Hi, we want a small camera quadcopter with guards round the propellers, for teenagers and adults who are learning to fly at home and in the garden. We sell it under our brand and a contract manufacturer builds it, about 50,000 a year. It flies from the 2.4 GHz handset we already have, out to 30 m, and should hold its height when you let go of the stick. It films 720p to a microSD card. People aim the camera by hand before take-off, anywhere from 25° up to 40° down, and it has to stay there.

Ready to fly it must fit in 300 x 300 x 125 mm and weigh no more than 180 g. We want 22 minutes of hovering on a charge. Beginners hit things: a bump into a wall at 1 m/s mustn't push a guard into a turning propeller, and after a fall from 1 m onto grass it should fly again. If a propeller gets blocked, all of them must stop by themselves within half a second. I'd also like a low-battery warning that you can see from below.

The battery has to come out without tools, because it's charged away from the aircraft. Our USB charger is for a single 3.7 V lithium cell; we can change the plug on it. The pack ships by air, so it needs to pass UN 38.3. Customers should be able to swap propellers and guards with a small screwdriver, and our repair desk should be able to change a motor without soldering. How you build it is up to you.

---

## What the flight asks for

The parts add up to 163 g: shells 42, motors 20, carriers and bearings 7, rotors 12, guards and skids 18, boards and screws 12, camera 12, battery 37, leads 3. My target was 143 g, so I size the lift for the heavier 1.6 N.

Three cases settle most of the design:

- **Hover:** 0.4 N a rotor, for as long as the cell lasts.
- **Wall at 1 m/s:** ½ × 0.163 × 1² = 82 mJ into one guard.
- **Fall from 1 m:** 0.163 × 9.81 × 1 = 1.6 J into the skids.

## Large, slow propellers

Ideal hover power is T^1.5 / √(2ρA), with A the area of all four discs.

| Choice | Option | Result | Verdict |
|---|---|---|---|
| Propellers | 65 mm, straight on the motors | 11.3 W ideal | loses: nearly twice the power |
| | 121 mm, geared | 6.1 W ideal, 270 mm overall | chosen |
| | 136 mm, geared | 5.4 W ideal, 300 mm overall | loses: no size margin; hover torque rises from 3.9 to 4.4 mN m, against 5 rated |
| Cell | 1.6 Ah | 29 g | chosen |
| | 2.3 Ah | 13 g more, 1.73 N to lift | loses: 4% of lift left at 3.5 V |
| Guard | full ring | rotors must move apart for two rims in the 7 mm between discs | loses: longer arms, more mass |
| | outer arc on three spokes | covers the sides that meet a wall | chosen |
| Battery access | pack on a lead behind a door | user handles an 11 A plug; one more moulding | loses |
| | cased pack that slides onto blades | one movement | chosen |

The rotors stand 128 mm apart. Neighbours turn in opposite directions, so their torques cancel.

## From motor to blade

An 8.5 x 20 mm coreless motor gives 0.72 mN m/A. Directly on this propeller, its 2.7 A peak would give (2.7 − 0.15) × 0.72 = 1.8 mN m, and hover needs 3.9. An 11-tooth pinion and a 55-tooth gear multiply by 5. At 88% efficiency that gives 5 mN m at 1.73 A and 8 mN m at 2.7 A.

The shaft is 3 mm aluminium in two 3 x 6 x 2.5 ball bearings, 14.5 mm between centres. Lift goes from the propeller screw through the shaft to the gear's hub, which bears up on the lower bearing. One moulded carrier holds motor and bearings, so the 13.2 mm gear centres don't depend on the shells. Six 5 mm holes under each pod and four slots in each motor cap let air through.

I estimate 2.4 N of full-throttle lift on a full cell, 1.95 N at 3.7 V and 1.8 N at 3.5 V, all to be tested. On a full cell that takes 2 A a motor, above its 1.75 A rating, so it suits short climbs only; the controller has no time limit for them yet, and needs one.

## Keeping the blades off the wall

The guard's rim runs 7 to 8.7 mm outside the blade tips and lies below them. Its spokes stay low under the blades and turn up beyond their tips. They are about 2 mm wide but 6 mm deep near the pod, falling to 4.1 mm near the rim. A cap grips the pod and one screw holds it.

## Body, battery and camera

Two shells with 0.9 mm walls meet at one seam. Twelve screws from below close them and clamp the carriers.

The pack slides in from the tail under four lips. A sprung barb in the bay's floor holds it; I estimate a release pull of 5 to 11 N, against a pack weight of 0.36 N. That is 14 times the weight at worst, while the fall below peaks at 320 / 1.6 = 200 times. How much of that, or of a bump, pulls toward the tail must be worked out, and the barb's ramp made steeper if it's over 5 N. The cell has 1.4 mm above it to swell into.

The camera turns on a spigot, against a squeezed rubber ring that I expect to hold about 10 mN m. Even if all 12 g of camera and bracket hung at the bezel's front, 20 mm out, that would be 2.4 mN m. A lug between two stops ends the travel.

## Fifty thousand a year

That volume pays for steel moulds, so nearly every plastic piece is injection moulded, with draft and thin, even walls.

| Pieces | Material | Process | What it asks of the shape |
|---|---|---|---|
| Upper and lower shell | ABS | moulded | parted on the seam; a slide for the battery's mouth; windows under the lips |
| Propellers, guards, skids | PP | moulded | bends in a knock; the guard's parting follows its spokes |
| Motor carrier | PA6-GF30 | moulded | both bearing seats open outward |
| Main gear; pinion | acetal; PA6 | moulded | teeth and bore in one mould half |
| Propeller shaft | aluminium 6061-T6 | turned, flat milled, ground | one 3 mm diameter from end to end |
| Battery case, camera body, bezel, bracket | ABS | moulded | a slide for the bracket's plate |
| Light lens | PC | moulded | flange for glue |
| Flight, light and contact boards | FR4 | circuit boards | – |
| Barometer pad | foam | die-cut | one even thickness |

Motors, bearings, cell, camera module, connectors, switch, rubber parts and screws are bought.

## Wiring and a blocked propeller

Four motors at 2.7 A draw 10.8 A, so the supply runs through 15 A blade connectors and 20 AWG leads. Each motor has its own 3 A plug. Leads pass through notches in the arm ribs.

Each motor's current is measured. The controller holds it under 2.7 A, and cuts all four motors if one stays there for 0.2 s. The board floats on four silicone grommets to keep vibration from the inertial sensor. Foam shields the barometer from rotor wash.

## Building and repairing

1. Build the four drives aside.
2. Fit lenses, light boards, switch and camera socket to the lower shell, then the drives, contact board and flight board.
3. Plug in the leads, close the upper shell and drive twelve screws.
4. Add bracket, camera, guards, propellers and skids. Slide in the pack.

To change a motor, take off the propellers, undo the twelve screws, lift the upper shell with its guards, unplug the motor and pull it from its sleeve.

## Check against the brief

The model that follows still has the old guards. The change to them asked for below holds up its release, and so do the calculations still open below and the buyer's answer on hover time.

| Target | Verdict |
|---|---|
| 300 x 300 x 125 mm | met: 270 x 270 x 122 |
| 180 g | met: 163 g by sum |
| 22 min hover | **missed**: 3.9 mN m takes 1.38 A a motor, 5.8 A with electronics; 1.6 Ah / 5.8 A = about 17 min |
| 30 m reach, existing handset | to be tested; quarter-wave wire aerial |
| Holds height | to be tested; barometer and inertial sensor |
| 720p to microSD | met by the bought module |
| Aim 25° up to 40° down, and stay | range met: 30° up, 45° down; friction to be tested |
| Wall at 1 m/s | **missed**: I estimate 34 to 70 mJ before guard meets blade, or 0.65 to 0.9 m/s; a faster hit relies on the cut-off. The rim must move outward, where 15 mm is free on each side, and the spokes stiffen, until the low estimate reaches the 90 mJ of a 180 g aircraft, 90 / 34 = 2.6 times as much, and a run into a wall confirms it; sizes to be worked out, at some cost in grams and hover time |
| Fall from 1 m | to be tested; the camera clears the ground by 18 mm when tilted fully down. I estimate 16 to 32 N/mm for both skids together, so 1.6 J presses them in by 10 to 14 mm; skids 12 mm shorter would leave only 6 mm, and the camera would hit. The force peaks at 230 to 320 N, which may bend the legs for good, so their stress must be compared with PP's yield, the legs reshaped if it's higher, and the drop must also show that they spring back. A landing upside down, on propellers that stand 7 mm above the guards, is still to be calculated |
| Stop within 0.5 s | set to 0.2 s; to be tested. At low throttle, below 2.7 A × 0.48 Ω = 1.3 V, a blocked motor may not reach the limit, so the controller needs a lower one there |
| Warning seen from below | to be tested: four lights under the arms, flashing at 3.5 V; not shown that 12 mA each is bright enough in daylight: try it at 30 m, and raise the current if it isn't |
| Battery out without tools, 3.7 V charger | met: pulls out by hand at an estimated 5 to 11 N; one 3.7 V cell. Your charger needs a blade plug to suit the pack's socket |
| UN 38.3 | to be tested; cell has a protection board and a welded case |
| Propellers and guards by screwdriver | met: one screw each; the propeller comes off before its guard |
| Motor without soldering | met: plugged leads |
| 50,000 a year | met by the moulded pieces; cost not worked out |

The hover time is the main trade-off. The 2.3 Ah cell would only just reach it (2.3 Ah / 6.2 A at 1.73 N = 22 min), would leave almost no climb near the end of the charge, and needs a bigger case, with only 4 g left under the 180. So a question for the buyer: are 17 minutes enough, less a little for the new guards, or shall we look for more efficient motors, probably brushless, at a higher price? On the present cell the aircraft would have to hover on 1.6 Ah / 22 min = 4.4 A instead of 5.8 A, with 17 g left for what motors and guards gain; whether such motors can be had is still to be checked.

design.py (build123d, millimetres) builds the pieces and their assembly, and ends with product, the parts list, where each made piece names the folder of its shop programs. Its other words: bodies: what moves as one, the first standing still; joins: how the copies of a body hold; joints: a tree, each at 0 in the pose drawn; holds_by: the pair that keeps a setting, or hand, or load; stops: copies that meet at the end of a range; couples: gears, screws, belts and cables; cables: drawn only; order: each copy with the way it comes from, and how far; show: about six seconds of the product at work; yearly: how many are made in a year; spec: the ratings, loads, sizes and flows of such a product; drives: what moves each axis; balances: it walks, flies, swims or balances. Part 1 of 2:

FILE: design.py
"""Camera quadcopter with propeller guards: four geared rotors, a tilting camera and a slide-in battery."""
import math
from functools import cache

from build123d import *


# Airframe. Along an arm, X runs from the centre to the rotor and Y across; heights are above the floor.
ROTOR = 64
SHAFT = ROTOR * math.sqrt(2)
ARMS = {"front left": (-45, "A", 40.6), "front right": (-135, "B", -47.3), "rear right": (135, "A", 42.4), "rear left": (45, "B", -38.5)}  # heading, hand, blade angle
SEAM = 89
WALL = 0.9
NARROW_ROOT, ROOT, WIDE_ROOT = 0.35, WALL / 2, 0.6  # radii of inside corners; where two meet, the smaller runs over the larger
POD_R, POD_HIGH, POD_FLAT = 14, 8, 10.1
# Sections from the waist to the rotor: X on the ridge; X and Y on the seam; the upper flank's width and slope; the lower flank's width.
STATIONS = [
    (0, 20.6, 20.6, 12.1, 26, 9.1),
    (11, 24.6, 17.2, 11.6, 26, 8.2),
    (22, 30, 14.2, 10.6, 26, 6.9),
    (32.5, 37, 11.7, 9.6, 25, 5.8),
    (42.5, 45, 10, 8.7, 23, 4.9),
    (51.5, 53, 8.8, 7.7, 20, 4.1),
    (59.5, 60.3, 7.7, 6.5, 18, 3.4),
    (67, 67, 7.4, 5.5, 15, 3.2),
    (73.5, 73.5, 9.4, 4.7, 10, 3.1),
    (79.5, 79.5, 12.1, 4.2, 6, 3),
    (85, 85, 13.6, 4, 3, 2.8),
    (SHAFT, SHAFT, POD_R, POD_R - POD_FLAT, 3, 2.7),
]
CROWN_STEP = 13  # the crown's height over the seam and the keel's depth under it, at these steps from the centre
CROWN = (20, 19.2, 17.1, 14.5, 11.9, 9.4, POD_HIGH, POD_HIGH, POD_HIGH)
KEEL = (19, 18.7, 17.3, 14.6, 11.9, 10.3, 10, 10, 10)
FULL = {1: 0.55, -1: 0.75}  # how square the flanks are, above and below
POD_TOP = SEAM + POD_HIGH
STUD_X, STUD_D, STUD_HIGH = 62, 6.8, 0.5  # the round pad in which each ridge ends

# Screws for plastics
SCREW_D, SCREW_LONG, SCREW_SHORT = 1.7, 7, 5
PILOT, CLEAR, HEAD_ROOM, BOSS, TUBE = 1.35, 1.9, 3.6, 3.8, 5.5
NECK_X, NECK_SEAT = 66.5, 83.6
ROOT_X, ROOT_SEAT, ROOT_JOINT = 34, 91.4, 93
TIP_X, TIP_BOSS, TIP_SEAT, TIP_TOP, TIP_WELL = SHAFT + 14.1, 3.7, 85.4, 94.1, 3.5  # the screw that shuts each pod's tip

# Rotor drive
MODULE, PINION_TEETH, GEAR_TEETH, SHIFT, BACKLASH = 0.4, 11, 55, 0.3, 0.08
CENTRES = MODULE * (PINION_TEETH + GEAR_TEETH) / 2
MOTOR_X = SHAFT - CENTRES
MOTOR_D, MOTOR_LONG, MOTOR_SHAFT = 8.5, 20, 1  # 8520 coreless motor
MOTOR_PRESS, PINION_PRESS, SLEEVE_WALL, SLEEVE_SLOT = 0.05, 0.05, 0.9, (2.6, 89)  # the slots' width and foot
BEARING_D, BEARING_WIDE, SHAFT_D = 6, 2.5, 3  # MR63ZZ ball bearing
PLATE_Z, PLATE_TOP, TOWER_D, TOWER_TOP, SLEEVE_TOP = 85, 86.2, 7.6, 102, 94.5
EAR_X, EAR_Y, EAR_PIN = SHAFT - 10.5, 8.2, 1.6
PRONG_R, PRONG_ANGLE = 11.6, 20  # the carrier's nose rests on each side of the tip screw
END_FLOAT = 0.3
BUFFER = (4.5, 2)  # diameter and free height of the rubber between motor and cap
GEAR_Z, GEAR_HUB, GEAR_FACE = 81, 5.6, (0.9, 3.1)
PINION_Z, PINION_WIDE = 81.5, 3.2
SHAFT_LONG, KNURL_LONG, FLAT_LONG, FLAT_DEEP, SHAFT_CHAMFER = 32, 3.4, 6.5, 0.3, 0.3
TAP_D, TAP_PITCH, TAP_DEEP, TAP_DRILL, DRILL_DEEP = 1.6, 0.35, 4, 1.25, 5.2
NOSE_D = 4.5  # hubs bear on the inner rings alone
CAP_D, CAP_TOP, VENT_WIDE, VENT_R = 11.6, 108.8, 1.9, 4.8
BRIDGE = (9.6, 101.7)  # width and top
COLLAR = ((13.6, 100.5), (10.7, 103.3))  # diameter and top of each step

# Propeller
PROP_R, PROP_TOP, PROP_SEAT, PROP_RECESS, PROP_SCREW = 60.5, 122, 116, 4.8, 6
BLADE_PLAN = [(3.8, 4.8, 2), (19.6, 13.6, 5), (PROP_R, 4.5, 3), (PROP_R, -4.8, 4), (30, -5.6, 100)]  # corners and their radii
BLADE_DROOP, HUB_FLAT = 0.01, 0.12  # the blades' crest is faced off by so much at the hub
BLADE_STEP = 10  # slope, camber and thickness at these steps from the hub: about 65 of pitch
BLADE_SLOPE = (0, 0.25, 0.3, 0.27, 0.235, 0.21, 0.185, 0.17)
BLADE_CAMBER = (0.028, 0.025, 0.019, 0.016, 0.015, 0.015, 0.015, 0.015)
BLADE_THICK = (1.5, 1.2, 1, 0.92, 0.9, 0.9, 0.9, 0.9)
# The aerofoil: shares of the chord and of that thickness, from so far before the leading edge to so far behind the trailing edge
AEROFOIL, AEROFOIL_PAST = ((0, 0.3), (0.12, 0.88), (0.3, 1), (0.55, 0.95), (0.78, 0.85), (0.9, 0.8), (1, 0.4)), 0.4

# Guard
GUARD_R, RIM_CENTRE, RIM_WIDE, SPOKE_WIDE = 67.6, 4.5, 2.9, 1.85  # the rim's centre lies outboard of the shaft; draft widens the spokes toward their roots
SPOKE_ANGLE, SPOKE_OFFSET = 47.4, 4
GUARD_FOOT, GUARD_CAP, RIM_Z = 94.3, 2.2, (113.2, 114.9)
# The spokes stay low and deep under the blades, and turn up outside their tips: radius, underside and depth
SPOKE = ((6.5, 93.9, 6.2), (22, 94.4, 6), (38, 96, 5.7), (51, 99.6, 5.1), (60, 105.4, 4.1))
GUARD_HOLE_R, GUARD_SPAN = 7.3, 176
GUARD_SCREW_R, GUARD_SEAT, GUARD_SCREW_D = 10.2, 99, 1.4
GUARD_SCREW_LONG = 6

# Skids
LEG, LEG_TOP, LEG_SCREW, LEG_FLANGE = 32, 71.5, 24.4, 1.5
PEG, PEG_LONG, PEG_PLAY, SOCKET_DEEP = (7, 3.3), 5.5, 0.25, 6.1
SKID_X, SKID_WIDE = 41, 3.8
LEG_WIDE, SKID_THICK, TAPER_END = 7.6, 3.3, 12  # the legs widen from this height up
SKID_PATH = [(LEG, LEG_TOP - 1), (33, 55.7), (35.5, 36.3), (38, 17), (37.5, 6.3), (29, 1.8), (15, 3.8), (0, 5.3)]  # y and z; tall enough that the camera stays off the ground as the skids spring

# Lights
LENS_X, LENS_SIZE, LENS_FLANGE, LENS_SEAT, LENS_TIP = 56, (11.4, 5.6), (13.4, 7.6), 80.3, 76.3
LENS_WALL, LIGHT_BOARD, LIGHT_PADS = 1.1, (13, 7, 0.8), 3.2
LIGHT_TOP = LENS_SEAT + LENS_WALL + LIGHT_BOARD[2]
RIB_X, NOTCH_Y = 39.5, 5.4

# Battery and its bay
PACK_WIDE, PACK_REAR, PACK_CORNER, PACK_EDGE = 35, 42.5, 5, 3
PACK_FRONT, PACK_HIGH, PACK_WALL, PACK_PLAY = -20.5, 15, 1.05, 0.3
BELLY, BAY_LONG, MOUTH_Y = 66.7, 53, 21
BAY_WALL = 1.15
BAY_FLOOR = BELLY + BAY_WALL
PACK_Z = BAY_FLOOR + PACK_HIGH / 2
LIP_X, LIP_Y, LIP_SIZE = 13.2, 10, (5.8, 4, 1.3)  # four lips hold the battery down
BAY_VENT, BAY_VENT_PITCH, BAY_VENT_Y = (2.6, 6), 4.4, -17.5  # slots that air the battery
LIP_Z = BAY_FLOOR + PACK_HIGH + PACK_PLAY
CELL, CELL_Y, CELL_PAD, CELL_PAD_Y = (31, 51, 10.5), 14, (26, 15, 1), (2, 30)  # 1.4 is left over the cell for it to swell
CELL_BOARD, CELL_SHIELD = (26, 1, 8), (10, 1, 8)  # the protection board, and the foam between it and the socket's tails
WELD_BEAD = (0.5, 0.3)  # width and height of the energy director
PACK_PINS = [(s * 11, PACK_FRONT + 3.1) for s in (1, -1)]
DETENT_ROOT, DETENT_Y, DETENT_TIP, DETENT_WIDE, BARB, RAMP = 5.3, 16.6, 19.7, 15, 0.8, 55
CONNECTOR, BLADE_PITCH, BLADE_WIDE, BLADE_TAB = (12, 5.5, 6), 5, (2.4, 3.6), 0.8
HEADER_HIGH, SOCKET_EAR, SOCKET_TAIL, SOCKET_LEAD_IN = 2.6, 1.2, 1.8, 0.5
CONTACT_BOARD, CONTACT_Y, CONTACT_PADS = (22, PACK_HIGH, 1), -23.3, (2.4, 4.9)
SWITCH_X, SWITCH_Z, SWITCH_BODY, SWITCH_TRAVEL = 22.3, 70.6, (3.9, 8.6, 3.6), 2
OUTLET_BODY = (4.2, 6.9, 7.2)  # the camera's socket, opposite the switch
SIDE_PARTS = ((1, SWITCH_BODY), (-1, OUTLET_BODY))
STRUT_X, TRAP_PLAY = (22.2, 23.7), 0.15  # the upper shell holds both down on their floors

# Flight board
BOARD, BOARD_Z, BOARD_WAIST = (49, 37, 0.8), 86.5, (42, 11)
POST, POST_D, POST_SPIGOT, BOARD_HOLE, BOARD_SLOT = (22, 14.8), 5, 2.9, 4, 3.2
DAMPER_D, DAMPER_HIGH, DAMPER_SQUEEZE, BOARD_WASHER = 5.5, 1.3, 0.15, 5  # each flange of a grommet, as fitted
BOARD_TOP = BOARD_Z + BOARD[2]
POST_TOP = BOARD_TOP + DAMPER_HIGH
ARM_SOCKET, LIGHT_SOCKET, SWITCH_SOCKET, CAMERA_SOCKET = (13, 15.6), (21.3, 8.5), (18.1, 0), (-18.1, 0)
EH, ZH, PICO, PLUG_GRIP = (2.5, 2.5, 3.8, 6), (1.5, 1.5, 3.5, 4.5), (1.25, 1.5, 3.2, 4.2), 1.6  # pitch, end, width and height of JST EH, JST ZH and Molex PicoBlade sockets; what stands out of them
OUTLET_Z = SWITCH_Z + PICO[3]
SUPPLY_Y, AERIAL_AT, BAROMETER_AT, FOAM = -14.4, (5.2, 15), (8.5, 0), (5, 5, 4)

# Camera. Its own origin lies on the tilt axis, and it looks along -y.
CAMERA_AT, TILT_UP, TILT_DOWN = (4.7, -15, 41), 30, 45
CAMERA_WIDE, CAMERA_DEEP, CAMERA_WALL = 33, 20, 1.05
CAMERA_SCREW = (4, 10.5)
LEAD_D, LEAD_Z, GROMMET_D = 1.4, -4, 3
BEZEL_R, BEZEL_LONG, BEZEL_FLANGE, BEZEL_WALL = 12.6, 9.8, 13.8, 0.95
BEZEL_STEPS = [(9.5 - 0.44 * k - r, 0.6 + 0.32 * k + deep) for k in range(5) for r, deep in ((0, 0), (0.1, 0.32))]  # fine rings on the funnel
BEZEL_RINGS = [(10.6, 0), (10.5, 0.6), *BEZEL_STEPS, (5.2, 2.2), (5.1, 3), (2.7, 3), (2.6, 3.8), (1.5, 3.8)]  # radius and depth
MODULE_Y, BARREL_END = -5, 4.8  # the camera board's face, and how far its lens barrel stands before the body
BEZEL_BACK = [(1.5, BARREL_END), (3.7, BARREL_END), (6, 6.2), (7.7, 6.5), (9.9, 8.2), (BEZEL_R - BEZEL_WALL, 8.5)]  # radius and height of the funnel's back
SPIGOT_D, SPIGOT_LONG, RING_CORD, RING_GAP, WASHER = 5, 3.8, 2, 1.6, (2.2, 7, 0.5)
DRUM_D, DRUM_DEEP, LUG_R, LUG_D, STOP_THICK = 21, 5.8, 7, 3.2, 1.2
MOUNT_Z, MOUNT_THICK, MOUNT_SUNK, MOUNT_SCREWS, MOUNT_PEG = 63, 2, 0.8, ((-4, -9), (-4, 3)), (3, -3)
MOUNT_PEG_D = 3.2

QUARTERS = [(1, -1), (-1, -1), (-1, 1), (1, 1)]
ON_ARMS = [Rot(0, 0, heading) for heading, _, _ in ARMS.values()]
ARM = ON_ARMS[-1]


def tan(degrees):
    return math.tan(math.radians(degrees))


def polar(r, degrees):
    return r * math.cos(math.radians(degrees)), r * math.sin(math.radians(degrees))


def blend(table, t):
    """The value t steps along a smooth curve through the table that never overshoots it."""
    rates = [b - a for a, b in zip(table, table[1:])]
    slopes = [rates[0], *(2 * p * q / (p + q) if p * q > 0 else 0 for p, q in zip(rates, rates[1:])), rates[-1]]
    k = min(int(t), len(rates) - 1)
    t -= k
    return table[k] + t * t * (3 - 2 * t) * rates[k] + t * (1 - t) ** 2 * slopes[k] + t * t * (t - 1) * slopes[k + 1]


def peg(d, root, end, at=(0, 0), draft=0.0):
    """A round boss or hole along z, d across at its end and wider toward its root."""
    long = abs(end - root)
    plane = Plane((*at, root), x_dir=(0, 1, 0), z_dir=(0, 0, end - root))
    return Solid.make_cone(d / 2 + long * tan(draft), d / 2, long, plane) if draft else Solid.make_cylinder(d / 2, long, plane)


def pilot(mouth, end, at):
    """The hole for a screw, with draft; it has its size where the thread grips."""
    return peg(PILOT - 2 * (abs(end - mouth) - 2) * tan(0.6), mouth, end, at, 0.6)


def pad(size, root, end, at=(0, 0), draft=0.0, corner=0.0, edge=0.0):
    """A block or pocket along z, of that size at its end and wider toward its root, with round corners and a round edge at its end."""
    long = abs(end - root)
    more = long * tan(draft)
    plane = Plane((*at, root), x_dir=(1, 0, 0), z_dir=(0, 0, end - root))
    with BuildPart() as block:
        with BuildSketch(plane):
            if corner:
                RectangleRounded(size[0] + 2 * more, size[1] + 2 * more, corner + more)
            else:
                Rectangle(size[0] + 2 * more, size[1] + 2 * more)
        extrude(amount=long, taper=draft)
        if edge:
            fillet(block.faces().sort_by(Axis(plane.origin, plane.z_dir))[-1].edges(), edge)
    return block.part.solid()


def turned(profile):
    """The solid of a profile of radii and heights, turned about z."""
    with BuildPart() as body:
        with BuildSketch(Plane.XZ):
            Polygon(*profile, align=None)
        revolve(axis=Axis.Z)
    return body.part.solid()


def flank(reach, crown, high, slope, side, past=0):
    """Control points of a flank, from the crown's edge down to the seam, which it meets with 3 degrees of draft."""
    out, up = FULL[side] * (reach - crown), FULL[side] * high
    return [(crown, high), (crown + out, high - out * tan(slope)), (reach - up * tan(3), up), (reach + past * tan(3), -past)]


@cache
def hull(side, wall=0.0):
    """The four-armed body above (1) or below (-1) the seam; with wall, the room inside it, which runs past the seam."""
    second, last = STATIONS[1], STATIONS[-2]
    rows = [(-second[0], second[2], second[1], *second[3:]), *STATIONS, (2 * SHAFT - last[0], 2 * SHAFT - last[1], *last[2:])]
    row = lambda t: [blend(column, t) for column in zip(*rows)]
    heights = CROWN if side > 0 else KEEL
    sections, past = [], 0.8 * bool(wall)
    for t in (1, 1.1, *(k / 2 for k in range(3, 2 * len(STATIONS) + 1))):
        ridge, x, y, above, slope, below = row(t)
        start, across = Vector(ridge, 0, SEAM), Vector(x - ridge, y)
        way, along = across.normalized(), (Vector(row(t + 0.01)[1:3]) - Vector(row(t - 0.01)[1:3])).normalized()
        crown = across.length - (above if side > 0 else below) - 0.3 * wall
        height = lambda s: blend((heights[1], *heights), 1 + math.hypot(*tuple(start + way * s)[:2]) / CROWN_STEP) - 1.04 * wall
        place = lambda s, h: start + way * s + Vector(0, 0, side * h)
        points = flank(across.length - wall / way.cross(along).length, crown, height(crown), slope if side > 0 else 6, side, past)
        top = Edge.make_spline([place(s, height(s)) for s in (crown * k / 3 for k in range(4))], parameters=[0, 1, 2, 3])
        sections.append((top, Edge.make_bezier(*(place(*p) for p in points))))
    half = Shell.make_loft([Wire(edges) for edges in sections]).faces()
    top, shoulder = sections[-1]
    nose = Face.revolve(shoulder, 180, Axis((SHAFT, 0, 0), (0, 0, -1)))
    lid = Face(Wire([top, top.mirror(Plane.XZ), nose.edges().sort_by(Axis.Z)[-1 if side > 0 else 0]]))
    faces = [arm * face for arm in ON_ARMS for face in (*half, *(f.mirror(Plane.XZ) for f in half), nose, lid)]
    rim = [e for f in faces for e in f.edges() if all(abs((e @ k).Z - SEAM + side * past) < 1e-4 for k in (0, 0.5, 1))]
    return Solid(Shell([*faces, Face(Wire.combine(rim, tol=1e-4)[0])]))


@cache
def outside(side):
    """All that lies beyond the middle of a shell's wall."""
    return pad((4 * ROTOR, 4 * ROTOR), SEAM, SEAM + side * 40) - hull(side, WALL / 2)


def rooted(feature, side, place=ARM):
    """A boss or rib in its place, ended in the middle of the shell's wall."""
    return (place * feature).cut(outside(side))


def outboard(feature):
    """What stands on the outside of the lower shell, ended in the middle of its wall."""
    return feature - hull(-1, WALL / 2)


def blend_on(body, feature, radius=ROOT, above=0, below=PROP_TOP):
    """Adds a feature to the body that is being built, and rounds its root between those heights."""
    add(feature)
    fillet([edge for edge in body.edges(Select.NEW) if above < (edge @ 0.5).Z < below], radius)


def quarter(solid):
    """What belongs to the rear left arm."""
    return solid & pad((2 * ROTOR, 2 * ROTOR), 0, PROP_TOP, (ROTOR, ROTOR))


def turret(wall=0.0):
    """What stands on a pod: the bridge, the fairing over the motor's leads, the motor cap and the two steps of the bearing collar."""
    foot = POD_TOP - 2.5
    rounded = lambda post, radius: post.fillet(radius - wall, [post.edges().sort_by(Axis.Z)[-1]])
    bridge = pad((CENTRES - 4, BRIDGE[0] - 2 * wall), foot, BRIDGE[1] - wall, (SHAFT - CENTRES / 2 + 0.5, 0), 2, edge=ROOT * wall / WALL)
    fairing = pad((8.4 - 2 * wall, 4.9 - 2 * wall), foot, 107.1 - wall, (MOTOR_X - 4.3, 0), 2, 2 - wall, 1.7 - wall)
    cap = rounded(peg(CAP_D - 2 * wall, foot, CAP_TOP - wall, (MOTOR_X, 0), 2.5), 1.5)
    return [bridge, fairing, cap, *(rounded(peg(d - 2 * wall, foot, top - wall, (SHAFT, 0), 2), 1.25) for d, top in COLLAR)]


def cap_vents(more=0.0):
    slot = pad((4 + more, VENT_WIDE + more), CAP_TOP + 1, CAP_TOP - 2.8, (VENT_R + 1.2, 0), 3, (VENT_WIDE + more) / 2 - 0.1)
    return [Pos(MOTOR_X, 0) * Rot(0, 0, 45 + 90 * k) * slot for k in range(4)]


def strut():
    """A channel that reaches down onto the switch or the camera's socket."""
    (inner, outer), foot, side = STRUT_X, SWITCH_Z + SWITCH_BODY[2] + TRAP_PLAY, (SWITCH_BODY[1] - 0.2 - WALL) / 2
    with BuildPart() as channel:
        with BuildSketch(Plane.XY.offset(foot)):
            with BuildLine(mode=Mode.PRIVATE) as middle:
                FilletPolyline((inner, -side), (outer, -side), (outer, side), (inner, side), radius=1.3)
            SlotArc(middle.wire(), WALL)
        extrude(amount=CAP_TOP - foot, taper=-0.55)
    return channel.part


def upper_quarter():
    """One arm of the upper shell."""
    guard_screw, tip, rib_foot = (SHAFT + GUARD_SCREW_R, 0), (TIP_X, 0), 98
    stud = Pos(0, 0, STUD_HIGH) * hull(1) & ARM * peg(STUD_D, POD_TOP - 2, CAP_TOP, (STUD_X, 0))
    with BuildPart() as arm:
        add(quarter(hull(1)))
        for feature, radius in zip(turret(), (WALL, WIDE_ROOT, ROOT, ROOT, NARROW_ROOT)):
            blend_on(arm, ARM * feature, radius)
        add([stud, ARM * peg(TIP_BOSS - 0.2, SEAM, TIP_TOP, tip, 1)])
        add(hull(1, WALL), mode=Mode.SUBTRACT)
        blend_on(arm, quarter(rooted(strut(), 1, Pos())))
        blend_on(arm, rooted(pad((WALL, 26), CAP_TOP, rib_foot, (RIB_X, 0), 0.6), 1), above=rib_foot + 0.1)
        blend_on(arm, rooted(peg(BOSS, CAP_TOP, ROOT_JOINT, (ROOT_X, 0), 0.6), 1), WIDE_ROOT)
        blend_on(arm, rooted(peg(BOSS, CAP_TOP, PLATE_TOP, (NECK_X, 0), 0.6), 1))
        blend_on(arm, rooted(peg(3.2, CAP_TOP, POD_TOP - 5.5, guard_screw, 0.6), 1))
        add([rooted(feature, 1) for feature in (
            peg(BOSS, CAP_TOP, SEAM, tip, 0.6),
            pad((3, WALL), CAP_TOP, SEAM + 0.3, (SHAFT + GUARD_SCREW_R + 1.5, 0), 0.6),
            peg(1.8, POD_TOP - 5, PLATE_TOP, guard_screw, 1),  # holds the carrier's nose down
        )])
        with Locations(ARM):
            add(turret(WALL), mode=Mode.SUBTRACT)
            add([
                *cap_vents(),
                peg(NOSE_D + 0.9, TOWER_TOP, CAP_TOP, (SHAFT, 0)),
                peg(0.8 * GUARD_SCREW_D, POD_TOP + 1, GUARD_SEAT - GUARD_SCREW_LONG - 0.6, guard_screw),
                pilot(ROOT_JOINT, ROOT_JOINT + 7, (ROOT_X, 0)),
                pilot(PLATE_TOP, POD_TOP - 1.5, (NECK_X, 0)),
                pilot(SEAM, TIP_TOP - WALL, tip),
            ], mode=Mode.SUBTRACT)
    return arm.part


@cache
def make_upper_shell():
    keeper = peg(1.8, CAP_TOP, BAY_FLOOR + CONTACT_BOARD[1] + TRAP_PLAY, (0, CONTACT_Y - CONTACT_BOARD[2] / 2), 0.6)  # keeps the contact board in its slots
    with BuildPart() as shell:
        add(upper_quarter())
        mirror(about=Plane.YZ)
        mirror(about=Plane.XZ)
        add(pad((8, 12), SWITCH_Z, SWITCH_Z + OUTLET_BODY[2] + TRAP_PLAY, (-SWITCH_X, 0)), mode=Mode.SUBTRACT)  # the socket is taller than the switch
        add(rooted(keeper, 1, Pos()))
    return shell.part


def bay(wall=0.0):
    """The box round the battery; with wall, its room as far as the mouth."""
    wide, rear = PACK_WIDE + 2 * (PACK_PLAY + 1.1 * (BAY_WALL - wall)), MOUTH_Y + 1.5 if wall else BAY_LONG / 2
    front = wall - BAY_LONG / 2
    return pad((wide, rear - front), SEAM - 1, BELLY + wall, (0, (front + rear) / 2), 0.6, 3 - wall, 2.4 - wall)


def side_pods(wall=0.0):
    """Beside the bay, for the switch and for the camera's socket; with wall, their room."""
    solid, merge = 2 * (WALL - wall), 0.6 * (WALL - wall)
    return [
        pad((x + 0.2 + solid + merge, y + 0.2 + solid), SWITCH_Z + 7, SWITCH_Z - WALL + wall, (side * (SWITCH_X - merge / 2), 0), 1, WALL + 0.3 - wall)
        for side, (x, y, _) in SIDE_PARTS]


def mouth():
    """The way in for the battery, widening toward the tail."""
    wide, high = PACK_WIDE + 2 * PACK_PLAY + 0.4, PACK_HIGH + PACK_PLAY + 0.05
    return Pos(0, 0, BAY_FLOOR - 0.05 + high / 2) * Rot(-90, 0, 0) * pad((wide, high), 2 * ROTOR, MOUTH_Y, draft=0.6, corner=1.6)


def lip_windows():
    """In the belly, for the steel that forms the underside of each lip."""
    between_walls = pad((PACK_WIDE + 2 * PACK_PLAY + 0.36, 2 * ROTOR), BELLY - 2, LIP_Z, draft=0.55, edge=ROOT)
    return [pad((LIP_SIZE[0] + 0.4, LIP_SIZE[1] + 0.4), BELLY - 1, LIP_Z + 0.1, (sx * (LIP_X + LIP_SIZE[0] / 2), sy * LIP_Y), 3) & between_walls for sx, sy in QUARTERS]


def underside_holes(more=0.0):
    """Screw wells and lens window of one arm."""
    return [
        peg(HEAD_ROOM + more, BELLY, NECK_SEAT + more / 2, (NECK_X, 0), 0.6),
        peg(HEAD_ROOM + more, BELLY, ROOT_SEAT + more / 2, (ROOT_X, 0), 0.6),
        peg(TIP_WELL + more, BELLY, TIP_SEAT + more / 2, (TIP_X, 0), 0.6),
        pad((LENS_SIZE[0] + 0.2 + more, LENS_SIZE[1] + 0.2 + more), LEG_TOP, LENS_SEAT, (LENS_X, 0), 1, 2.6),
    ]


def leg_socket(wall=0.0, root=BELLY):
    """The holes for the peg and the screw of a skid's leg; with wall, what surrounds them."""
    size = [s + PEG_PLAY + 2 * wall for s in PEG]
    return [
        pad(size, root, LEG_TOP + SOCKET_DEEP + wall, (LEG, LEG), 0.6, 1.6 + wall, WIDE_ROOT),
        peg(PILOT + 2 * wall, root, LEG_TOP + SCREW_SHORT - LEG_FLANGE + 0.6 + wall, (LEG_SCREW, LEG), 0.6 * bool(wall))]


def board_post(floor):
    """A grommet stands on its four ribs, and the screw's washer is drawn tight on its spigot."""
    shoulder, core = BOARD_Z - DAMPER_HIGH, POST_SPIGOT / 2 + 0.1
    with BuildPart() as post:
        with BuildSketch(Plane.XY.offset(shoulder)) as star:
            Circle(core)
            with PolarLocations(0, 2, 45, 180):
                SlotOverall(POST_D, WALL)
            fillet([v for v in star.vertices() if math.hypot(v.X, v.Y) < core + 0.05], 0.7)
        extrude(amount=floor - shoulder, taper=-0.55)
        add(peg(POST_SPIGOT, shoulder, POST_TOP, draft=0.6))
        chamfer(post.edges().sort_by(Axis.Z)[-1], 0.3)
    return post.part


def camera_mount():
    """The middle of the belly, with two screw bosses and the peg that locates the bracket."""
    with BuildPart() as mount:
        add(pad((14, 17.4), BELLY + 0.3, BELLY, (0, MOUNT_PEG[1])))
        for at, end in (*((at, MOUNT_Z - MOUNT_SUNK) for at in MOUNT_SCREWS), (MOUNT_PEG, MOUNT_Z)):
            blend_on(mount, peg(BOSS, BELLY + 0.1, end, at, 1))
        add(peg(MOUNT_PEG_D, MOUNT_Z, MOUNT_Z - MOUNT_THICK, MOUNT_PEG, 3))
    return mount.part


def lower_quarter():
    """One arm of the lower shell. All of it."""
    floor, rail_x, rail_top, rib_top = BELLY + 2, PACK_WIDE / 2 + PACK_PLAY + 0.3, PACK_Z + 1, SEAM - 0.5
    housing, screw_boss = (rooted(feature, -1, Pos()) for feature in leg_socket(WALL, floor))
    with BuildPart() as arm:
        add(quarter(hull(-1)))
        add(hull(-1, WALL), mode=Mode.SUBTRACT)
        blend_on(arm, rooted(peg(TUBE, floor, ROOT_JOINT + 0.8, draft=0.6), -1, ARM * Pos(ROOT_X, 0) * Rot(0, 0, 90)))
        blend_on(arm, quarter(rooted(pad((1.8, 80), floor, rail_top, (rail_x, 0), 0.6), -1, Pos())), below=rail_top - 0.1)  # guides the battery
        blend_on(arm, rooted(board_post(floor), -1, Pos(*POST)))
        blend_on(arm, rooted(pad([s - 0.2 for s in LENS_FLANGE], floor, LENS_SEAT, (LENS_X, 0), 1, 3), -1), WIDE_ROOT)
        blend_on(arm, rooted(peg(TUBE, floor, PLATE_Z, (NECK_X, 0), 0.6), -1))
        blend_on(arm, housing, NARROW_ROOT)
        blend_on(arm, rooted(pad((WALL, 26), floor, rib_top, (RIB_X, 0), 0.6), -1), below=rib_top - 0.1)
        for s in (1, -1):  # the carrier's seats
            blend_on(arm, rooted(pad((2.6, 6), floor, PLATE_Z, (EAR_X, s * (EAR_Y + 1.7)), 0.6, 1.2), -1), below=PLATE_Z - 0.1)
            blend_on(arm, rooted(Pos(SHAFT, 0) * Rot(0, 0, s * PRONG_ANGLE) * pad((3, 1.2), floor, PLATE_Z, (PRONG_R + 1.6, 0), 0.6), -1), NARROW_ROOT)
        blend_on(arm, quarter(outboard(bay())))
        blend_on(arm, outboard(peg(BOSS, SEAM - 11, LEG_TOP, (LEG_SCREW, LEG), 2)))
        blend_on(arm, outboard(pad((PEG[0] + 2.8, PEG[1] + 2.8), SEAM - 10, LEG_TOP, (LEG, LEG), 2, 2.9)), NARROW_ROOT)
        add([
            screw_boss,
            outboard(pad((4, BOSS - 0.4), SEAM - 11, LEG_TOP, (LEG_SCREW + 2, LEG), 2)),  # ties the screw's boss to the leg's
            outboard(ARM * peg(TIP_BOSS - 0.15, SEAM, TIP_SEAT, (TIP_X, 0), 1)),
            rooted(peg(TIP_WELL + 1.4, floor, SEAM, (TIP_X, 0), 0.6), -1),
            rooted(pad((2.2, LIP_SIZE[1] + 0.2), floor, LIP_Z + LIP_SIZE[2], (rail_x + 0.5, LIP_Y), 0.6), -1, Pos()),  # carries a lip
        ])
        with Locations(ARM):
            add([pad((WALL - 0.05, 19), rib_top, SEAM + 1.4, (RIB_X, 0)), *(peg(EAR_PIN, PLATE_Z, PLATE_TOP + 0.8, (EAR_X, s * EAR_Y), 1) for s in (1, -1))])  # the rib's ears set the upper shell, the pins the carrier
            add([
                *(pad((3, 4.2), SEAM + 2, SEAM - 3.5, (RIB_X, s * NOTCH_Y), 3, edge=ROOT) for s in (1, -1)),
                *underside_holes(),
                peg(CLEAR, NECK_SEAT, SEAM, (NECK_X, 0)),
                peg(CLEAR, TIP_SEAT, SEAM, (TIP_X, 0)),
                peg(CLEAR, ROOT_SEAT, ROOT_JOINT, (ROOT_X, 0)),
                peg(BOSS + 0.15, ROOT_JOINT + 1, ROOT_JOINT, (ROOT_X, 0), 6),
                *(peg(5, LENS_TIP, GEAR_Z, (SHAFT + x, y)) for x, y in (polar(7.2, 60 * k) for k in range(6))),  # cooling holes
            ], mode=Mode.SUBTRACT)
        add([*leg_socket(), peg(0.8 * GUARD_SCREW_D, POST_TOP, POST_TOP - SCREW_SHORT - 1, POST)], mode=Mode.SUBTRACT)
    return arm.part


@cache
def make_lower_shell():
    """All of it."""
    slot_y = CONTACT_Y - CONTACT_BOARD[2] / 2
    cheeks = [pad((6, 1.1), BELLY + 2, SWITCH_Z + z - 0.5, (side * (SWITCH_X - 1), s * (y / 2 + 0.55)), 0.6) for side, (_, y, z) in SIDE_PARTS for s in (1, -1)]  # the switch and the socket stand between these
    with BuildPart() as shell:
        add(lower_quarter())
        mirror(about=Plane.YZ)
        mirror(about=Plane.XZ)
        add([outboard(pod) for pod in side_pods()])
        add([rooted(cheek, -1, Pos()) for cheek in cheeks])
        add([bay(BAY_WALL), *side_pods(WALL)], mode=Mode.SUBTRACT)
        with BuildSketch(Plane.YZ):  # the detent: a steep ramp holds the battery, a gentle one lets it in
            crest = DETENT_Y + BARB / tan(RAMP)
            Polygon((DETENT_Y, BAY_FLOOR), (DETENT_TIP - 0.1, BAY_FLOOR), (crest + 0.6, BAY_FLOOR + BARB), (crest, BAY_FLOOR + BARB), align=None)
        extrude(amount=DETENT_WIDE / 2 - 0.1, both=True)
        with BuildSketch(Plane.XY.offset(BELLY)):  # frees its arm
            with Locations((0, DETENT_ROOT)):
                Rectangle(DETENT_WIDE + 2.2, DETENT_TIP - DETENT_ROOT + 1.1, align=(Align.CENTER, Align.MIN))
                Rectangle(DETENT_WIDE, DETENT_TIP - DETENT_ROOT, align=(Align.CENTER, Align.MIN), mode=Mode.SUBTRACT)
        extrude(amount=BAY_WALL, mode=Mode.SUBTRACT)
        add([
            *(pad((2.8, 3.7), BAY_FLOOR - 0.1, BAY_FLOOR + 10, (s * (CONTACT_BOARD[0] / 2 - 0.1), slot_y - 0.2), 0.6) for s in (1, -1)),
            *(pad(LIP_SIZE[:2], LIP_Z - ROOT - 0.1, LIP_Z + LIP_SIZE[2], (sx * (LIP_X + LIP_SIZE[0] / 2), sy * LIP_Y), 3) for sx, sy in QUARTERS),
            camera_mount(),
        ])
        add([
            mouth(),
            pad((CONTACT_BOARD[0] + 0.2, CONTACT_BOARD[2] + 0.1), SEAM, BAY_FLOOR, (0, slot_y), 0.6),
            pad((CONTACT_BOARD[0] + 0.2, CONTACT_BOARD[2] + 0.1), BAY_FLOOR + 10, BAY_FLOOR + 9, (0, slot_y), 22),  # the slots' lead-in
            *lip_windows(),
            *(pad(BAY_VENT, BELLY - 1, BAY_FLOOR + 1, (BAY_VENT_PITCH * k, BAY_VENT_Y), corner=1) for k in range(-3, 4)),
            pad((2.3, 2.5 + SWITCH_TRAVEL), BELLY, SWITCH_Z + 1, (SWITCH_X, 0)),
            pad((PICO[2] + 0.3, 2 * (PICO[0] + PICO[1]) + 0.3), BELLY, SWITCH_Z + 1, (-SWITCH_X, 0)),  # passes the plug, but not its socket
            *(peg(PILOT, MOUNT_Z - MOUNT_SUNK, BELLY, at) for at in MOUNT_SCREWS),
        ], mode=Mode.SUBTRACT)
    return shell.part


def blade_middle(x, y):
    """The height of the twisted, cambered middle surface of a clockwise propeller."""
    slope, camber, thick = (blend(table, abs(x) / BLADE_STEP) for table in (BLADE_SLOPE, BLADE_CAMBER, BLADE_THICK))
    crest = min(slope / (2 * camber), 5)
    return PROP_TOP + HUB_FLAT - BLADE_DROOP * abs(x) - thick / 2 - slope * crest + camber * crest**2 - math.copysign(slope, x) * y - camber * y**2


def blade_edge(corners, r):
    """Where an edge of the blade's plan lies at that radius."""
    (x0, y0), (x1, y1) = next((pair for pair in zip(corners, corners[1:]) if r <= pair[1][0]), corners[-2:])
    return y0 + (y1 - y0) * (max(r, x0) - x0) / (x1 - x0)


def blades():
    """Both blades from tip to tip, a little wider than their plan: aerofoils that blend into an even section at the hub."""
    plan = [corner[:2] for corner in BLADE_PLAN]
    trailing, leading = plan[:3], [(plan[0][0], -plan[0][1]), plan[4], plan[3]]
    sections = []
    for x in ((PROP_R + 2.5) * (k / 12.5 - 1) for k in range(26)):
        r, side = abs(x), 1 if x > 0 else -1
        nose, tail = blade_edge(leading, r) - AEROFOIL_PAST, blade_edge(trailing, r) + AEROFOIL_PAST
        thick, shaped = blend(BLADE_THICK, r / BLADE_STEP), min(r / BLADE_STEP, 1) ** 2
        chord = [(side * (nose + (tail - nose) * along), thick * (1 - shaped * (1 - share))) for along, share in AEROFOIL]
        upright = lambda y: math.hypot(1, blade_middle(x, y + 0.5) - blade_middle(x, y - 0.5))
        back, face = ([Vector(x, y, blade_middle(x, y) + s * t / 2 * upright(y)) for y, t in chord][::side] for s in (1, -1))
        curves = [Edge.make_spline(points) for points in (back, face[::-1])]
        sections.append(Wire([curves[0], Edge.make_line(back[-1], face[-1]), curves[1], Edge.make_line(face[0], back[0])]))
    return Solid.make_loft(sections)


def screw_recess(more=0.0):
    return peg(PROP_RECESS - 0.1 + more, PROP_TOP + 1, PROP_SEAT - more / 2, draft=1)


@cache
def make_propeller_a():
    """Turns clockwise, seen from above."""
    corners = [(s * x, s * y, r) for s in (1, -1) for x, y, r in BLADE_PLAN]
    shaft_top, shoulder = GEAR_Z + SHAFT_LONG, COLLAR[1][1] + 0.7
    with BuildPart() as bore:
        add([peg(SHAFT_D + 0.04, shaft_top - FLAT_LONG, shaft_top), peg(SHAFT_D + 0.04, TOWER_TOP, shaft_top - FLAT_LONG, draft=0.6)])
        add(pad((1, SHAFT_D), shaft_top - FLAT_LONG + 0.5, shaft_top, (SHAFT_D / 2 - FLAT_DEEP + 0.52, 0)), mode=Mode.SUBTRACT)
    with BuildPart() as propeller:
        with BuildSketch(Plane.XY.offset(TOWER_TOP)) as plan:
            Polygon(*((x, y) for x, y, _ in corners[::-1]), align=None)
            for x, y, r in corners:
                fillet(plan.vertices().sort_by_distance((x, y))[0], r)
        extrude(amount=PROP_TOP - TOWER_TOP)
        add(blades(), mode=Mode.INTERSECT)
        add(turned([(0, TOWER_TOP), (NOSE_D / 2 - 0.05, TOWER_TOP), (NOSE_D / 2 + 0.05, shoulder), (2.6, shoulder), (3.5, PROP_TOP - 1), (0, PROP_TOP - 1)]))
        add([bore.part, screw_recess(), peg(TAP_D + 0.2, shaft_top, PROP_SEAT), peg(SHAFT_D + 0.1, TOWER_TOP, TOWER_TOP + 0.4, draft=20)], mode=Mode.SUBTRACT)
    return propeller.part


def make_propeller_b():
    """Turns anticlockwise."""
    with BuildPart() as propeller:
        add(make_propeller_a())
        mirror(about=Plane.XZ, mode=Mode.REPLACE)
    return propeller.part


def pod_cover(out, up):
    """The pod's top, grown outward and upward."""
    points = [(r, SEAM + h) for r, h in flank(POD_R + out, POD_FLAT + 0.15 + 0.3 * up, POD_HIGH + up, 3, 1)]
    with BuildPart() as body:
        with BuildSketch(Plane.XZ):
            with BuildLine():
                Bezier(*points)
                Polyline(points[-1], (0, SEAM), (0, points[0][1]), points[0])
            make_face()
        revolve(axis=Axis.Z)
    return body.part.rotate(Axis.Z, 180)


@cache
def make_guard():
    """About the rotor's axis, with +x outboard."""
    inner_r, (low, high) = GUARD_R - RIM_WIDE, RIM_Z
    side = lambda s, offset: [(x, s * y) for x, y in (tuple(Vector(along, offset).rotate(Axis.Z, SPOKE_ANGLE))[:2] for along in (0, 120))]
    with BuildSketch() as window:
        Polygon((0, SPOKE_WIDE / 2), (120, SPOKE_WIDE / 2), *side(1, SPOKE_OFFSET - SPOKE_WIDE / 2)[::-1], align=None)
        with Locations((RIM_CENTRE, 0)):
            Circle(inner_r, mode=Mode.INTERSECT)
        fillet(window.vertices().sort_by(Axis.X)[-1], 4)
        fillet(window.vertices().sort_by(Axis.Y)[-1], 3.8)
    with BuildSketch(Plane.XY.offset(high + 0.1)) as plan:
        Polygon(*side(-1, SPOKE_OFFSET + SPOKE_WIDE / 2), *side(1, SPOKE_OFFSET + SPOKE_WIDE / 2)[::-1], align=None)
        with Locations((RIM_CENTRE, 0)):
            Circle(GUARD_R + 0.1, mode=Mode.INTERSECT)
        fillet([v for v in plan.vertices() if v.X > POD_R], 5)
        add([window.sketch, window.sketch.mirror(Plane.XZ)], mode=Mode.SUBTRACT)
    under = [(r, z) for r, z, _ in SPOKE] + [(GUARD_R - 0.6, low)]
    over = [(r, z + deep) for r, z, deep in SPOKE] + [(inner_r + 0.3, high)]
    with BuildPart() as cap:
        add(pod_cover(1.1, GUARD_CAP))
        with BuildSketch(Plane.XY.offset(SEAM)):
            Polygon((0, 0), polar(30, -GUARD_SPAN / 2), (30, -30), (30, 30), polar(30, GUARD_SPAN / 2), align=None)
        extrude(amount=20, mode=Mode.INTERSECT)
    with BuildPart() as guard:
        with BuildSketch(Plane((RIM_CENTRE, 0, 0), x_dir=(-1, 0, 0), z_dir=(0, 1, 0))):
            with BuildLine():
                Spline(*under)
                Spline(*over)
                Line(under[0], over[0])
                Polyline(under[-1], (GUARD_R, low + 0.5), (GUARD_R, high - 0.6), (GUARD_R - 0.6, high), over[-1])
            make_face()
        revolve(axis=Axis((RIM_CENTRE, 0, 0), (0, 0, 1)))
        extrude(plan.sketch, amount=SEAM - high, taper=-0.55, mode=Mode.INTERSECT)
        add(cap.part)
        add([peg(4.3, POD_TOP - 1.5, GUARD_SEAT + 1.3, (GUARD_SCREW_R, 0), 1), pad((3.6, 6), GUARD_FOOT, GUARD_FOOT + 1.4, (POD_R, 0), 2, 1.7)])  # screw boss, and the hood over the pod's tip
        add([pod_cover(0.15, 0), peg(2 * GUARD_HOLE_R, SEAM, PROP_TOP), peg(50, SEAM, GUARD_FOOT)], mode=Mode.SUBTRACT)
        add([peg(2.9, PROP_TOP, GUARD_SEAT, (GUARD_SCREW_R, 0)), peg(GUARD_SCREW_D + 0.2, POD_TOP - 1, GUARD_SEAT, (GUARD_SCREW_R, 0))], mode=Mode.SUBTRACT)
    return guard.part


def skid_bow(z):
    """How far out the skid stands at that height: upright at the pegs and at the rail."""
    t = min(max((SKID_PATH[0][1] - z) / (SKID_PATH[0][1] - 6.5), 0), 1)
    return LEG + (SKID_X - LEG) * t * t * (3 - 2 * t)


@cache
def make_skid():
    half = [(skid_bow(z), y, z) for y, z in SKID_PATH]
    points = half + [(x, -y, z) for x, y, z in half[-2::-1]]
    path = Edge.make_spline([Vector(p) for p in points], tangents=[Vector(0, 0, -1), Vector(0, 0, 1)], scale=False)
    planes = [Plane(path @ t, x_dir=(path % t).cross(Vector(1, 0, 0)).cross(path % t), z_dir=path % t) for t in (k / 40 for k in range(41))]
    with BuildPart() as foot:  # a flange, forked for its screw, and the peg
        with BuildSketch(Plane.XY.offset(LEG_TOP)) as flange:
            Polygon((LEG_SCREW - 2.2, -2.5), (LEG, -2.8), (LEG + 4.8, -2.5), (LEG + 4.8, 2.5), (LEG, 2.8), (LEG_SCREW - 2.2, 2.5), align=None)
            fillet(flange.vertices().group_by(Axis.X)[-1], 2.2)
            with Locations((LEG_SCREW, 0)):
                Circle(CLEAR / 2, mode=Mode.SUBTRACT)
                Polygon((0, CLEAR / 2), (-3, CLEAR / 2 + 0.1), (-3, -CLEAR / 2 - 0.1), (0, -CLEAR / 2), align=None, mode=Mode.SUBTRACT)
        extrude(amount=-2 * LEG_FLANGE)
        with BuildSketch(Plane.XZ.offset(-5)):  # its underside has draft
            under = lambda x: (x, LEG_TOP - LEG_FLANGE + (abs(x - LEG) - LEG + LEG_SCREW + 1.5) * tan(0.8))
            Polygon(under(LEG - 11), under(LEG), under(LEG + 6), (LEG + 6, LEG_TOP), (LEG - 11, LEG_TOP), align=None)
        extrude(amount=10, mode=Mode.INTERSECT)
        add(pad(PEG, LEG_TOP, LEG_TOP + PEG_LONG, (LEG, 0), 0.6, 1.5, 0.6))
    with BuildPart() as skid:
        for plane in planes:
            with BuildSketch(plane):
                rise = max(plane.origin.Z - TAPER_END, 0) / (LEG_TOP - TAPER_END)
                Ellipse((SKID_WIDE + (LEG_WIDE - SKID_WIDE) * rise**1.3) / 2, SKID_THICK / 2)
        loft()
        with Locations((0, LEG), (0, -LEG)):
            add(foot.part)
    return skid.part


@cache
def make_carrier():
    """About the rotor's axis, with +x outboard. All of it."""
    motor, tail = (-CENTRES, 0), (NECK_X - SHAFT, 0)
    ears = [(EAR_X - SHAFT, s * EAR_Y) for s in (1, -1)]
    nose, prongs = (GUARD_SCREW_R - 0.5, 0), [polar(PRONG_R, s * PRONG_ANGLE) for s in (1, -1)]
    slot_wide, slot_foot = SLEEVE_SLOT
    with BuildPart() as carrier:
        with BuildSketch(Plane.XY.offset(PLATE_Z)):
            Circle(TOWER_D / 2 + 0.4)
            with Locations(motor):
                Circle(MOTOR_D / 2 + SLEEVE_WALL + 0.3)
            for a, b, wide in ((motor, tail, 4.6), ((0, 0), nose, 3), (motor, (0, 0), 6), *((motor, ear, 3.8) for ear in ears), *((nose, prong, 2) for prong in prongs)):
                SlotArc(Edge.make_line(a, b), wide)
        extrude(amount=PLATE_TOP - PLATE_Z)
        add([
            peg(TOWER_D, PLATE_TOP, TOWER_TOP, draft=0.6),
            peg(MOTOR_D + 2 * SLEEVE_WALL, PLATE_TOP, SLEEVE_TOP, motor, 0.6),
            pad((5.4, 1), PLATE_TOP, SLEEVE_TOP - 0.5, (-6, 0), 0.6),
            pad((4.5, 1), PLATE_TOP, PLATE_TOP + 2.8, (5.5, 0), 0.6),
        ])
        chamfer(carrier.edges().filter_by(GeomType.CIRCLE).sort_by(Axis.Z)[-1], 0.3)
        seat = BEARING_D - 0.04
        add([
            peg(seat, PLATE_Z, PLATE_Z + BEARING_WIDE),
            peg(seat, TOWER_TOP, TOWER_TOP - BEARING_WIDE),
            peg(seat, PLATE_Z, PLATE_Z + 0.3, draft=30),
            peg(seat, TOWER_TOP, TOWER_TOP - 0.3, draft=30),
            peg(5.1, TOWER_TOP, PLATE_Z, draft=0.6),
            peg(MOTOR_D - MOTOR_PRESS, SLEEVE_TOP, PLATE_TOP, motor),
            peg(MOTOR_D - MOTOR_PRESS, SLEEVE_TOP, SLEEVE_TOP - 0.5, motor, 30),
            *(Pos(*motor) * Rot(0, 0, turn) * pad((3, slot_wide), SLEEVE_TOP, slot_foot, (MOTOR_D / 2, 0), 3) for turn in (60, 180, 300)),  # let air onto the can
            peg(5.8, PLATE_TOP, PLATE_Z, motor),
            peg(CLEAR, PLATE_TOP, PLATE_Z, tail),
            *(peg(EAR_PIN + 0.2, PLATE_TOP, PLATE_Z, ear) for ear in ears),
        ], mode=Mode.SUBTRACT)
    return carrier.part

def teeth(count, shift, addendum):
    """An involute spur outline of 20 degrees, with a tooth on +x."""
    pitch, angle = MODULE * count / 2, math.radians(20)
    base, root, tip = pitch * math.cos(angle), pitch - MODULE * (1.25 - shift), pitch + MODULE * (addendum + shift)
    involute = lambda a: math.tan(a) - a
    thick = MODULE * (math.pi / 2 + 2 * shift * math.tan(angle)) - BACKLASH / 2
    half = lambda r: math.degrees(thick / (2 * pitch) + involute(angle) - involute(math.acos(min(base / r, 1))))
    start = max(base, root)
    radii = [start, start + 0.4 * (tip - start), tip]
    edges = []
    for middle in (360 * k / count for k in range(count)):
        rising, falling = ([polar(r, middle + s * half(r)) for r in radii] for s in (-1, 1))
        feet = [polar(root, middle + a) for a in (-half(root), half(root), 360 / count - half(root))]
        edges += [Edge.make_three_point_arc(*rising), Edge.make_line(rising[-1], falling[-1]), Edge.make_three_point_arc(*falling), Edge.make_line(*feet[1:])]
        if base > root:
            edges += [Edge.make_line(feet[0], rising[0]), Edge.make_line(falling[0], feet[1])]
    return Face(Wire(edges))


def make_main_gear():
    """All of it."""
    (low, high), top, rim = GEAR_FACE, PLATE_Z - END_FLOAT - GEAR_Z, 9.2
    with BuildPart() as gear:
        with BuildSketch(Plane.XY.offset(low)):
            add(teeth(GEAR_TEETH, -SHIFT, 1))
            Circle(rim, mode=Mode.SUBTRACT)
        extrude(amount=high - low)
        with BuildSketch(Plane.XY.offset((low + high) / 2)):
            with PolarLocations((rim + 2.5) / 2, 6):
                Rectangle(rim - 1.5, 1.5)
        extrude(amount=0.6, both=True)
        add([peg(GEAR_HUB, high, 0), peg(NOSE_D, high, top)])
        add([peg(SHAFT_D - 0.08, 0, top), peg(SHAFT_D - 0.08, top, top - 0.3, draft=30)], mode=Mode.SUBTRACT)
    return gear.part


def make_pinion():
    """All of it."""
    with BuildPart() as pinion:
        with BuildSketch():
            add(teeth(PINION_TEETH, SHIFT, 0.9))
            Circle((MOTOR_SHAFT - PINION_PRESS) / 2, mode=Mode.SUBTRACT)
        extrude(amount=PINION_WIDE)
        chamfer(pinion.edges().filter_by(lambda e: e.is_closed).sort_by(Axis.Z)[-1], 0.2)
    return pinion.part


def make_shaft():
    """Knurled at its foot for the gear, with a flat and a thread for the propeller. All of it."""
    with BuildPart() as shaft:
        Cylinder(SHAFT_D / 2, SHAFT_LONG, align=(Align.CENTER, Align.CENTER, Align.MIN))
        chamfer(shaft.edges().filter_by(GeomType.CIRCLE), SHAFT_CHAMFER)
        add([peg(TAP_DRILL, SHAFT_LONG, SHAFT_LONG - DRILL_DEEP), peg(TAP_D, SHAFT_LONG, SHAFT_LONG - TAP_DEEP)], mode=Mode.SUBTRACT)
        add(pad((1, SHAFT_D), SHAFT_LONG, SHAFT_LONG - FLAT_LONG, (SHAFT_D / 2 - FLAT_DEEP + 0.5, 0)), mode=Mode.SUBTRACT)
    return shaft.part


def make_lens():
    """All of it."""
    tip = LENS_TIP - LENS_SEAT
    with BuildPart() as lens:
        add(pad(LENS_FLANGE, LENS_WALL, 0, corner=2.5))
        add(pad([s - 0.2 for s in LENS_SIZE], 0, tip, draft=1.4, corner=2.4, edge=1.8))
        add(pad([s - 0.2 - 2 * LENS_WALL for s in LENS_SIZE], LENS_WALL, tip + LENS_WALL, draft=1.4, corner=2.4 - LENS_WALL, edge=1.8 - LENS_WALL), mode=Mode.SUBTRACT)
    return lens.part


def pack_cup(side, wall=0.0):
    """The battery case from its joint up (1) or down (-1); with wall, its room."""
    size = [s - 0.25 - 2 * wall for s in (PACK_WIDE, PACK_REAR - PACK_FRONT)]
    return pad(size, 0, side * (PACK_HIGH / 2 - wall), (0, (PACK_REAR + PACK_FRONT) / 2), 1, PACK_CORNER - wall, PACK_EDGE - wall)


def pack_window(side):
    """Half of the connector's window."""
    return pad((CONNECTOR[0] + 0.1, 4), 0, side * CONNECTOR[2] / 2, (0, PACK_FRONT), 4)


def pack_half(side):
    with BuildPart() as half:
        add(pack_cup(side))
        add([pack_cup(side, PACK_WALL), pack_window(side)], mode=Mode.SUBTRACT)
    return half.part


def make_battery_lid():
    with BuildPart() as lid:
        with Locations(*PACK_PINS):  # sockets for the tray's pins
            add([peg(3.7, PACK_HIGH / 2, 0, draft=0.6), pad((1.4, 1.6), PACK_HIGH / 2, 0, (0, -1.9), 0.6)])
            add(peg(1.7, 0, 3), mode=Mode.SUBTRACT)
        add(pack_cup(1, PACK_WALL / 2), mode=Mode.INTERSECT)
        add(pack_half(1))
    return lid.part


def detent_recess(wall=0.0, root=-PACK_HIGH / 2, edge=0.0):
    """The blind recess in the tray's underside; with wall, what surrounds it."""
    long = DETENT_TIP - DETENT_Y + 0.8
    return pad((DETENT_WIDE + 1.2 + 2 * wall, long + 2 * wall), root, BARB + 0.1 + wall - PACK_HIGH / 2, (0, DETENT_Y - 0.1 + long / 2), 1, edge=edge)


def weld_bead():
    """The energy director on the tray's rim, from one side of the connector's window round to the other. It melts into the lid.."""
    wide, high = WELD_BEAD
    x, front, rear = (PACK_WIDE - PACK_WALL) / 2, PACK_FRONT + PACK_WALL / 2, PACK_REAR - PACK_WALL / 2
    start = CONNECTOR[0] / 2 + 1
    with BuildPart() as bead:
        with BuildLine() as path:
            FilletPolyline((start, front), (x, front), (x, rear), (-x, rear), (-x, front), (-start, front), radius=PACK_CORNER - PACK_WALL / 2)
        with BuildSketch(Plane.YZ.offset(start)):
            Polygon((front - wide / 2, 0), (front + wide / 2, 0), (front, high), align=None)
        sweep(path=path.line)
    return bead.part


def make_battery_tray():
    """All but its outline."""
    under = -PACK_HIGH / 2
    floor = under + PACK_WALL
    with BuildPart() as tray:
        with Locations(*PACK_PINS):
            add([peg(2.6, under, 0, draft=0.6), pad((1.4, 1.8), under, 0, (0, -1.8), 0.6)])
        add(pad((12, 1.6), under, 0, (0, PACK_REAR - 1.5), 0.6))
        add(pack_cup(-1, PACK_WALL / 2), mode=Mode.INTERSECT)
        add([pack_half(-1), *(peg(1.5, 0, 2.4, at, 1.5) for at in PACK_PINS)])
        add(weld_bead())
        add(pad((11.8, 0.95), 0, 1.6, (0, PACK_REAR - PACK_WALL - 0.65), 1))  # the tongue that sets the lid
        add([  # the socket's seat, and its stop against the plugging force
            *(pad((1.2, 3), floor, -CONNECTOR[2] / 2, (s * 3, PACK_FRONT + CONNECTOR[1] - 1), 0.6) for s in (1, -1)),
            pad((CONNECTOR[0] - 4.2, 1.2), floor, -1.2, (0, PACK_FRONT + CONNECTOR[1] + 0.7), 0.6),
        ])
        add(detent_recess(WALL, floor, 0.5))  # it stays under the cell, between its pads
        add(detent_recess(), mode=Mode.SUBTRACT)
        with BuildSketch(Plane.YZ):  # ridges for the thumb
            with Locations(*((BAY_LONG / 2 + 5.5 + 2 * k, under) for k in range(3))):
                Polygon((0, 0), (0.2, -0.5), (1, -0.5), (1.2, 0), align=None)
        extrude(amount=DETENT_WIDE / 2, both=True)
    return tray.part


def camera_cup(side, wall=0.0):
    """One half of the camera's body; with wall, its room."""
    with BuildPart() as cup:
        with BuildSketch(Plane.YZ if side > 0 else Plane.ZY):
            Rectangle(*(CAMERA_DEEP - 2 * wall, CAMERA_WIDE - 2 * wall)[::side])
        extrude(amount=CAMERA_WIDE / 2 - wall, taper=0.7)
        fillet(cup.faces().sort_by(Axis.X)[-1 if side > 0 else 0].edges().filter_by(Axis.Y), 4 - wall)
        outer = [e for e in cup.edges() if abs(e.center().Y) > CAMERA_DEEP / 2 - wall - 0.5 and abs(e.center().X) > 0.1]
        fillet(outer, 1.6 - wall)
    return cup.part


def across(feature):
    """Lays a feature that was drawn along z along x; its x then points down."""
    return Rot(0, 90, 0) * feature


def camera_notches():
    """The bezel's seat in front and the lead's way out at the back."""
    return [Rot(90, 0, 0) * peg(2 * BEZEL_R + 0.5, CAMERA_DEEP / 2 - 1.5, CAMERA_DEEP * 3), Rot(-90, 0, 0) * peg(GROMMET_D, CAMERA_DEEP / 2 - 1.5, CAMERA_DEEP * 3, (0, -LEAD_Z))]


def camera_half(side):
    inside = side * (CAMERA_WIDE / 2 - CAMERA_WALL)
    with BuildPart() as half:
        add(camera_cup(side))
        add([camera_cup(side, CAMERA_WALL), *camera_notches()], mode=Mode.SUBTRACT)
        add(across(pad((12, 2.6), inside + side * 0.3, inside - side * 2.8, (0, MODULE_Y - 1.35))))  # between the bezel and the board
        add([across(pad((2, 1.2), inside + side * 0.3, inside - side * 2.5, (z, MODULE_Y + 1.65))) for z in (9, -9)])  # behind the board
    return half.part


def make_camera_left():
    """The half on the hinge's side. Its bosses."""
    wall = -CAMERA_WIDE / 2
    screws = [(s * CAMERA_SCREW[1], CAMERA_SCREW[0]) for s in (1, -1)]
    with BuildPart() as half:
        add(camera_half(-1))
        add([across(feature) for feature in (
            *(peg(BOSS - 0.2, wall + 0.8, 0.8, at, 0.6) for at in screws),
            peg(SPIGOT_D - 0.08, wall, wall - SPIGOT_LONG, draft=0.6),
            peg(BOSS, wall + 0.5, wall + 4.5, draft=1),
            peg(LUG_D, wall, wall - 2.8, (LUG_R, 0)),
        )])
        chamfer(half.faces().sort_by(Axis.X)[0].edges(), 0.3)
        add([across(hole) for hole in (*(peg(PILOT - 0.07, 0.8, -5.5, at, 0.6) for at in screws), peg(PILOT - 0.07, wall - SPIGOT_LONG, wall + 3.4, draft=0.6))], mode=Mode.SUBTRACT)
    return half.part


def camera_wells(more=0.0):
    return [across(peg(HEAD_ROOM + more, CAMERA_WIDE, 2.4 - more / 2, (s * CAMERA_SCREW[1], CAMERA_SCREW[0]), 0.6)) for s in (1, -1)]


def make_camera_right():
    """The half with the card slot."""
    wall = CAMERA_WIDE / 2
    screws = [(s * CAMERA_SCREW[1], CAMERA_SCREW[0]) for s in (1, -1)]
    with BuildPart() as half:
        add([across(peg(TUBE, wall, 0, at, 0.6)) for at in screws])
        add(camera_cup(1, CAMERA_WALL / 2), mode=Mode.INTERSECT)
        add(camera_half(1))
        add([
            *camera_wells(),
            *(across(peg(CLEAR, 0, 3, at)) for at in screws),
            *(across(peg(BOSS - 0.05, 0, 0.8, at, 6)) for at in screws),
            across(pad((12, 1.8), wall + 1, wall - 2, (0, MODULE_Y + 2.2))),  # microSD card, 11 x 1
            across(peg(1.5, wall + 1, wall - 2, (0, 2.5))),  # status light
        ], mode=Mode.SUBTRACT)
    return half.part


def make_bezel():
    """Along z from the camera's front face."""
    back = -CAMERA_WALL - 0.1
    funnel = [(r, BEZEL_LONG - deep) for r, deep in BEZEL_RINGS]
    flange = [(BEZEL_R + 0.15 - BEZEL_WALL, back - 1.1), (BEZEL_FLANGE, back - 1.1), (BEZEL_FLANGE, back), (BEZEL_R + 0.15, back)]
    with BuildPart() as bezel:
        with BuildSketch(Plane.XZ) as section:
            Polygon(*funnel, *BEZEL_BACK, *flange, (BEZEL_R, BEZEL_LONG - 0.3), (BEZEL_R - 0.3, BEZEL_LONG), align=None)
            for corner, radius in ((BEZEL_BACK[-1], WIDE_ROOT), (flange[-1], 0.3)):
                fillet(section.vertices().sort_by_distance(corner)[0], radius)
        revolve(axis=Axis.Z)
    return bezel.part


def bracket_cup(wall=0.0):
    """The drum and its neck; with wall, their hollow."""
    inner, neck = -CAMERA_WIDE / 2 - 0.4, MOUNT_Z - CAMERA_AT[2] - 0.3 - wall
    drum = peg(DRUM_D - 2 * wall, inner, inner - DRUM_DEEP + wall, draft=1)
    drum = drum.fillet(1.6 - wall, [drum.edges().sort_by(Axis.Z)[0]])
    return across(drum + pad((neck, 11 - 2 * wall), inner, inner - DRUM_DEEP + wall + 0.4, (-neck / 2, 0), 1))
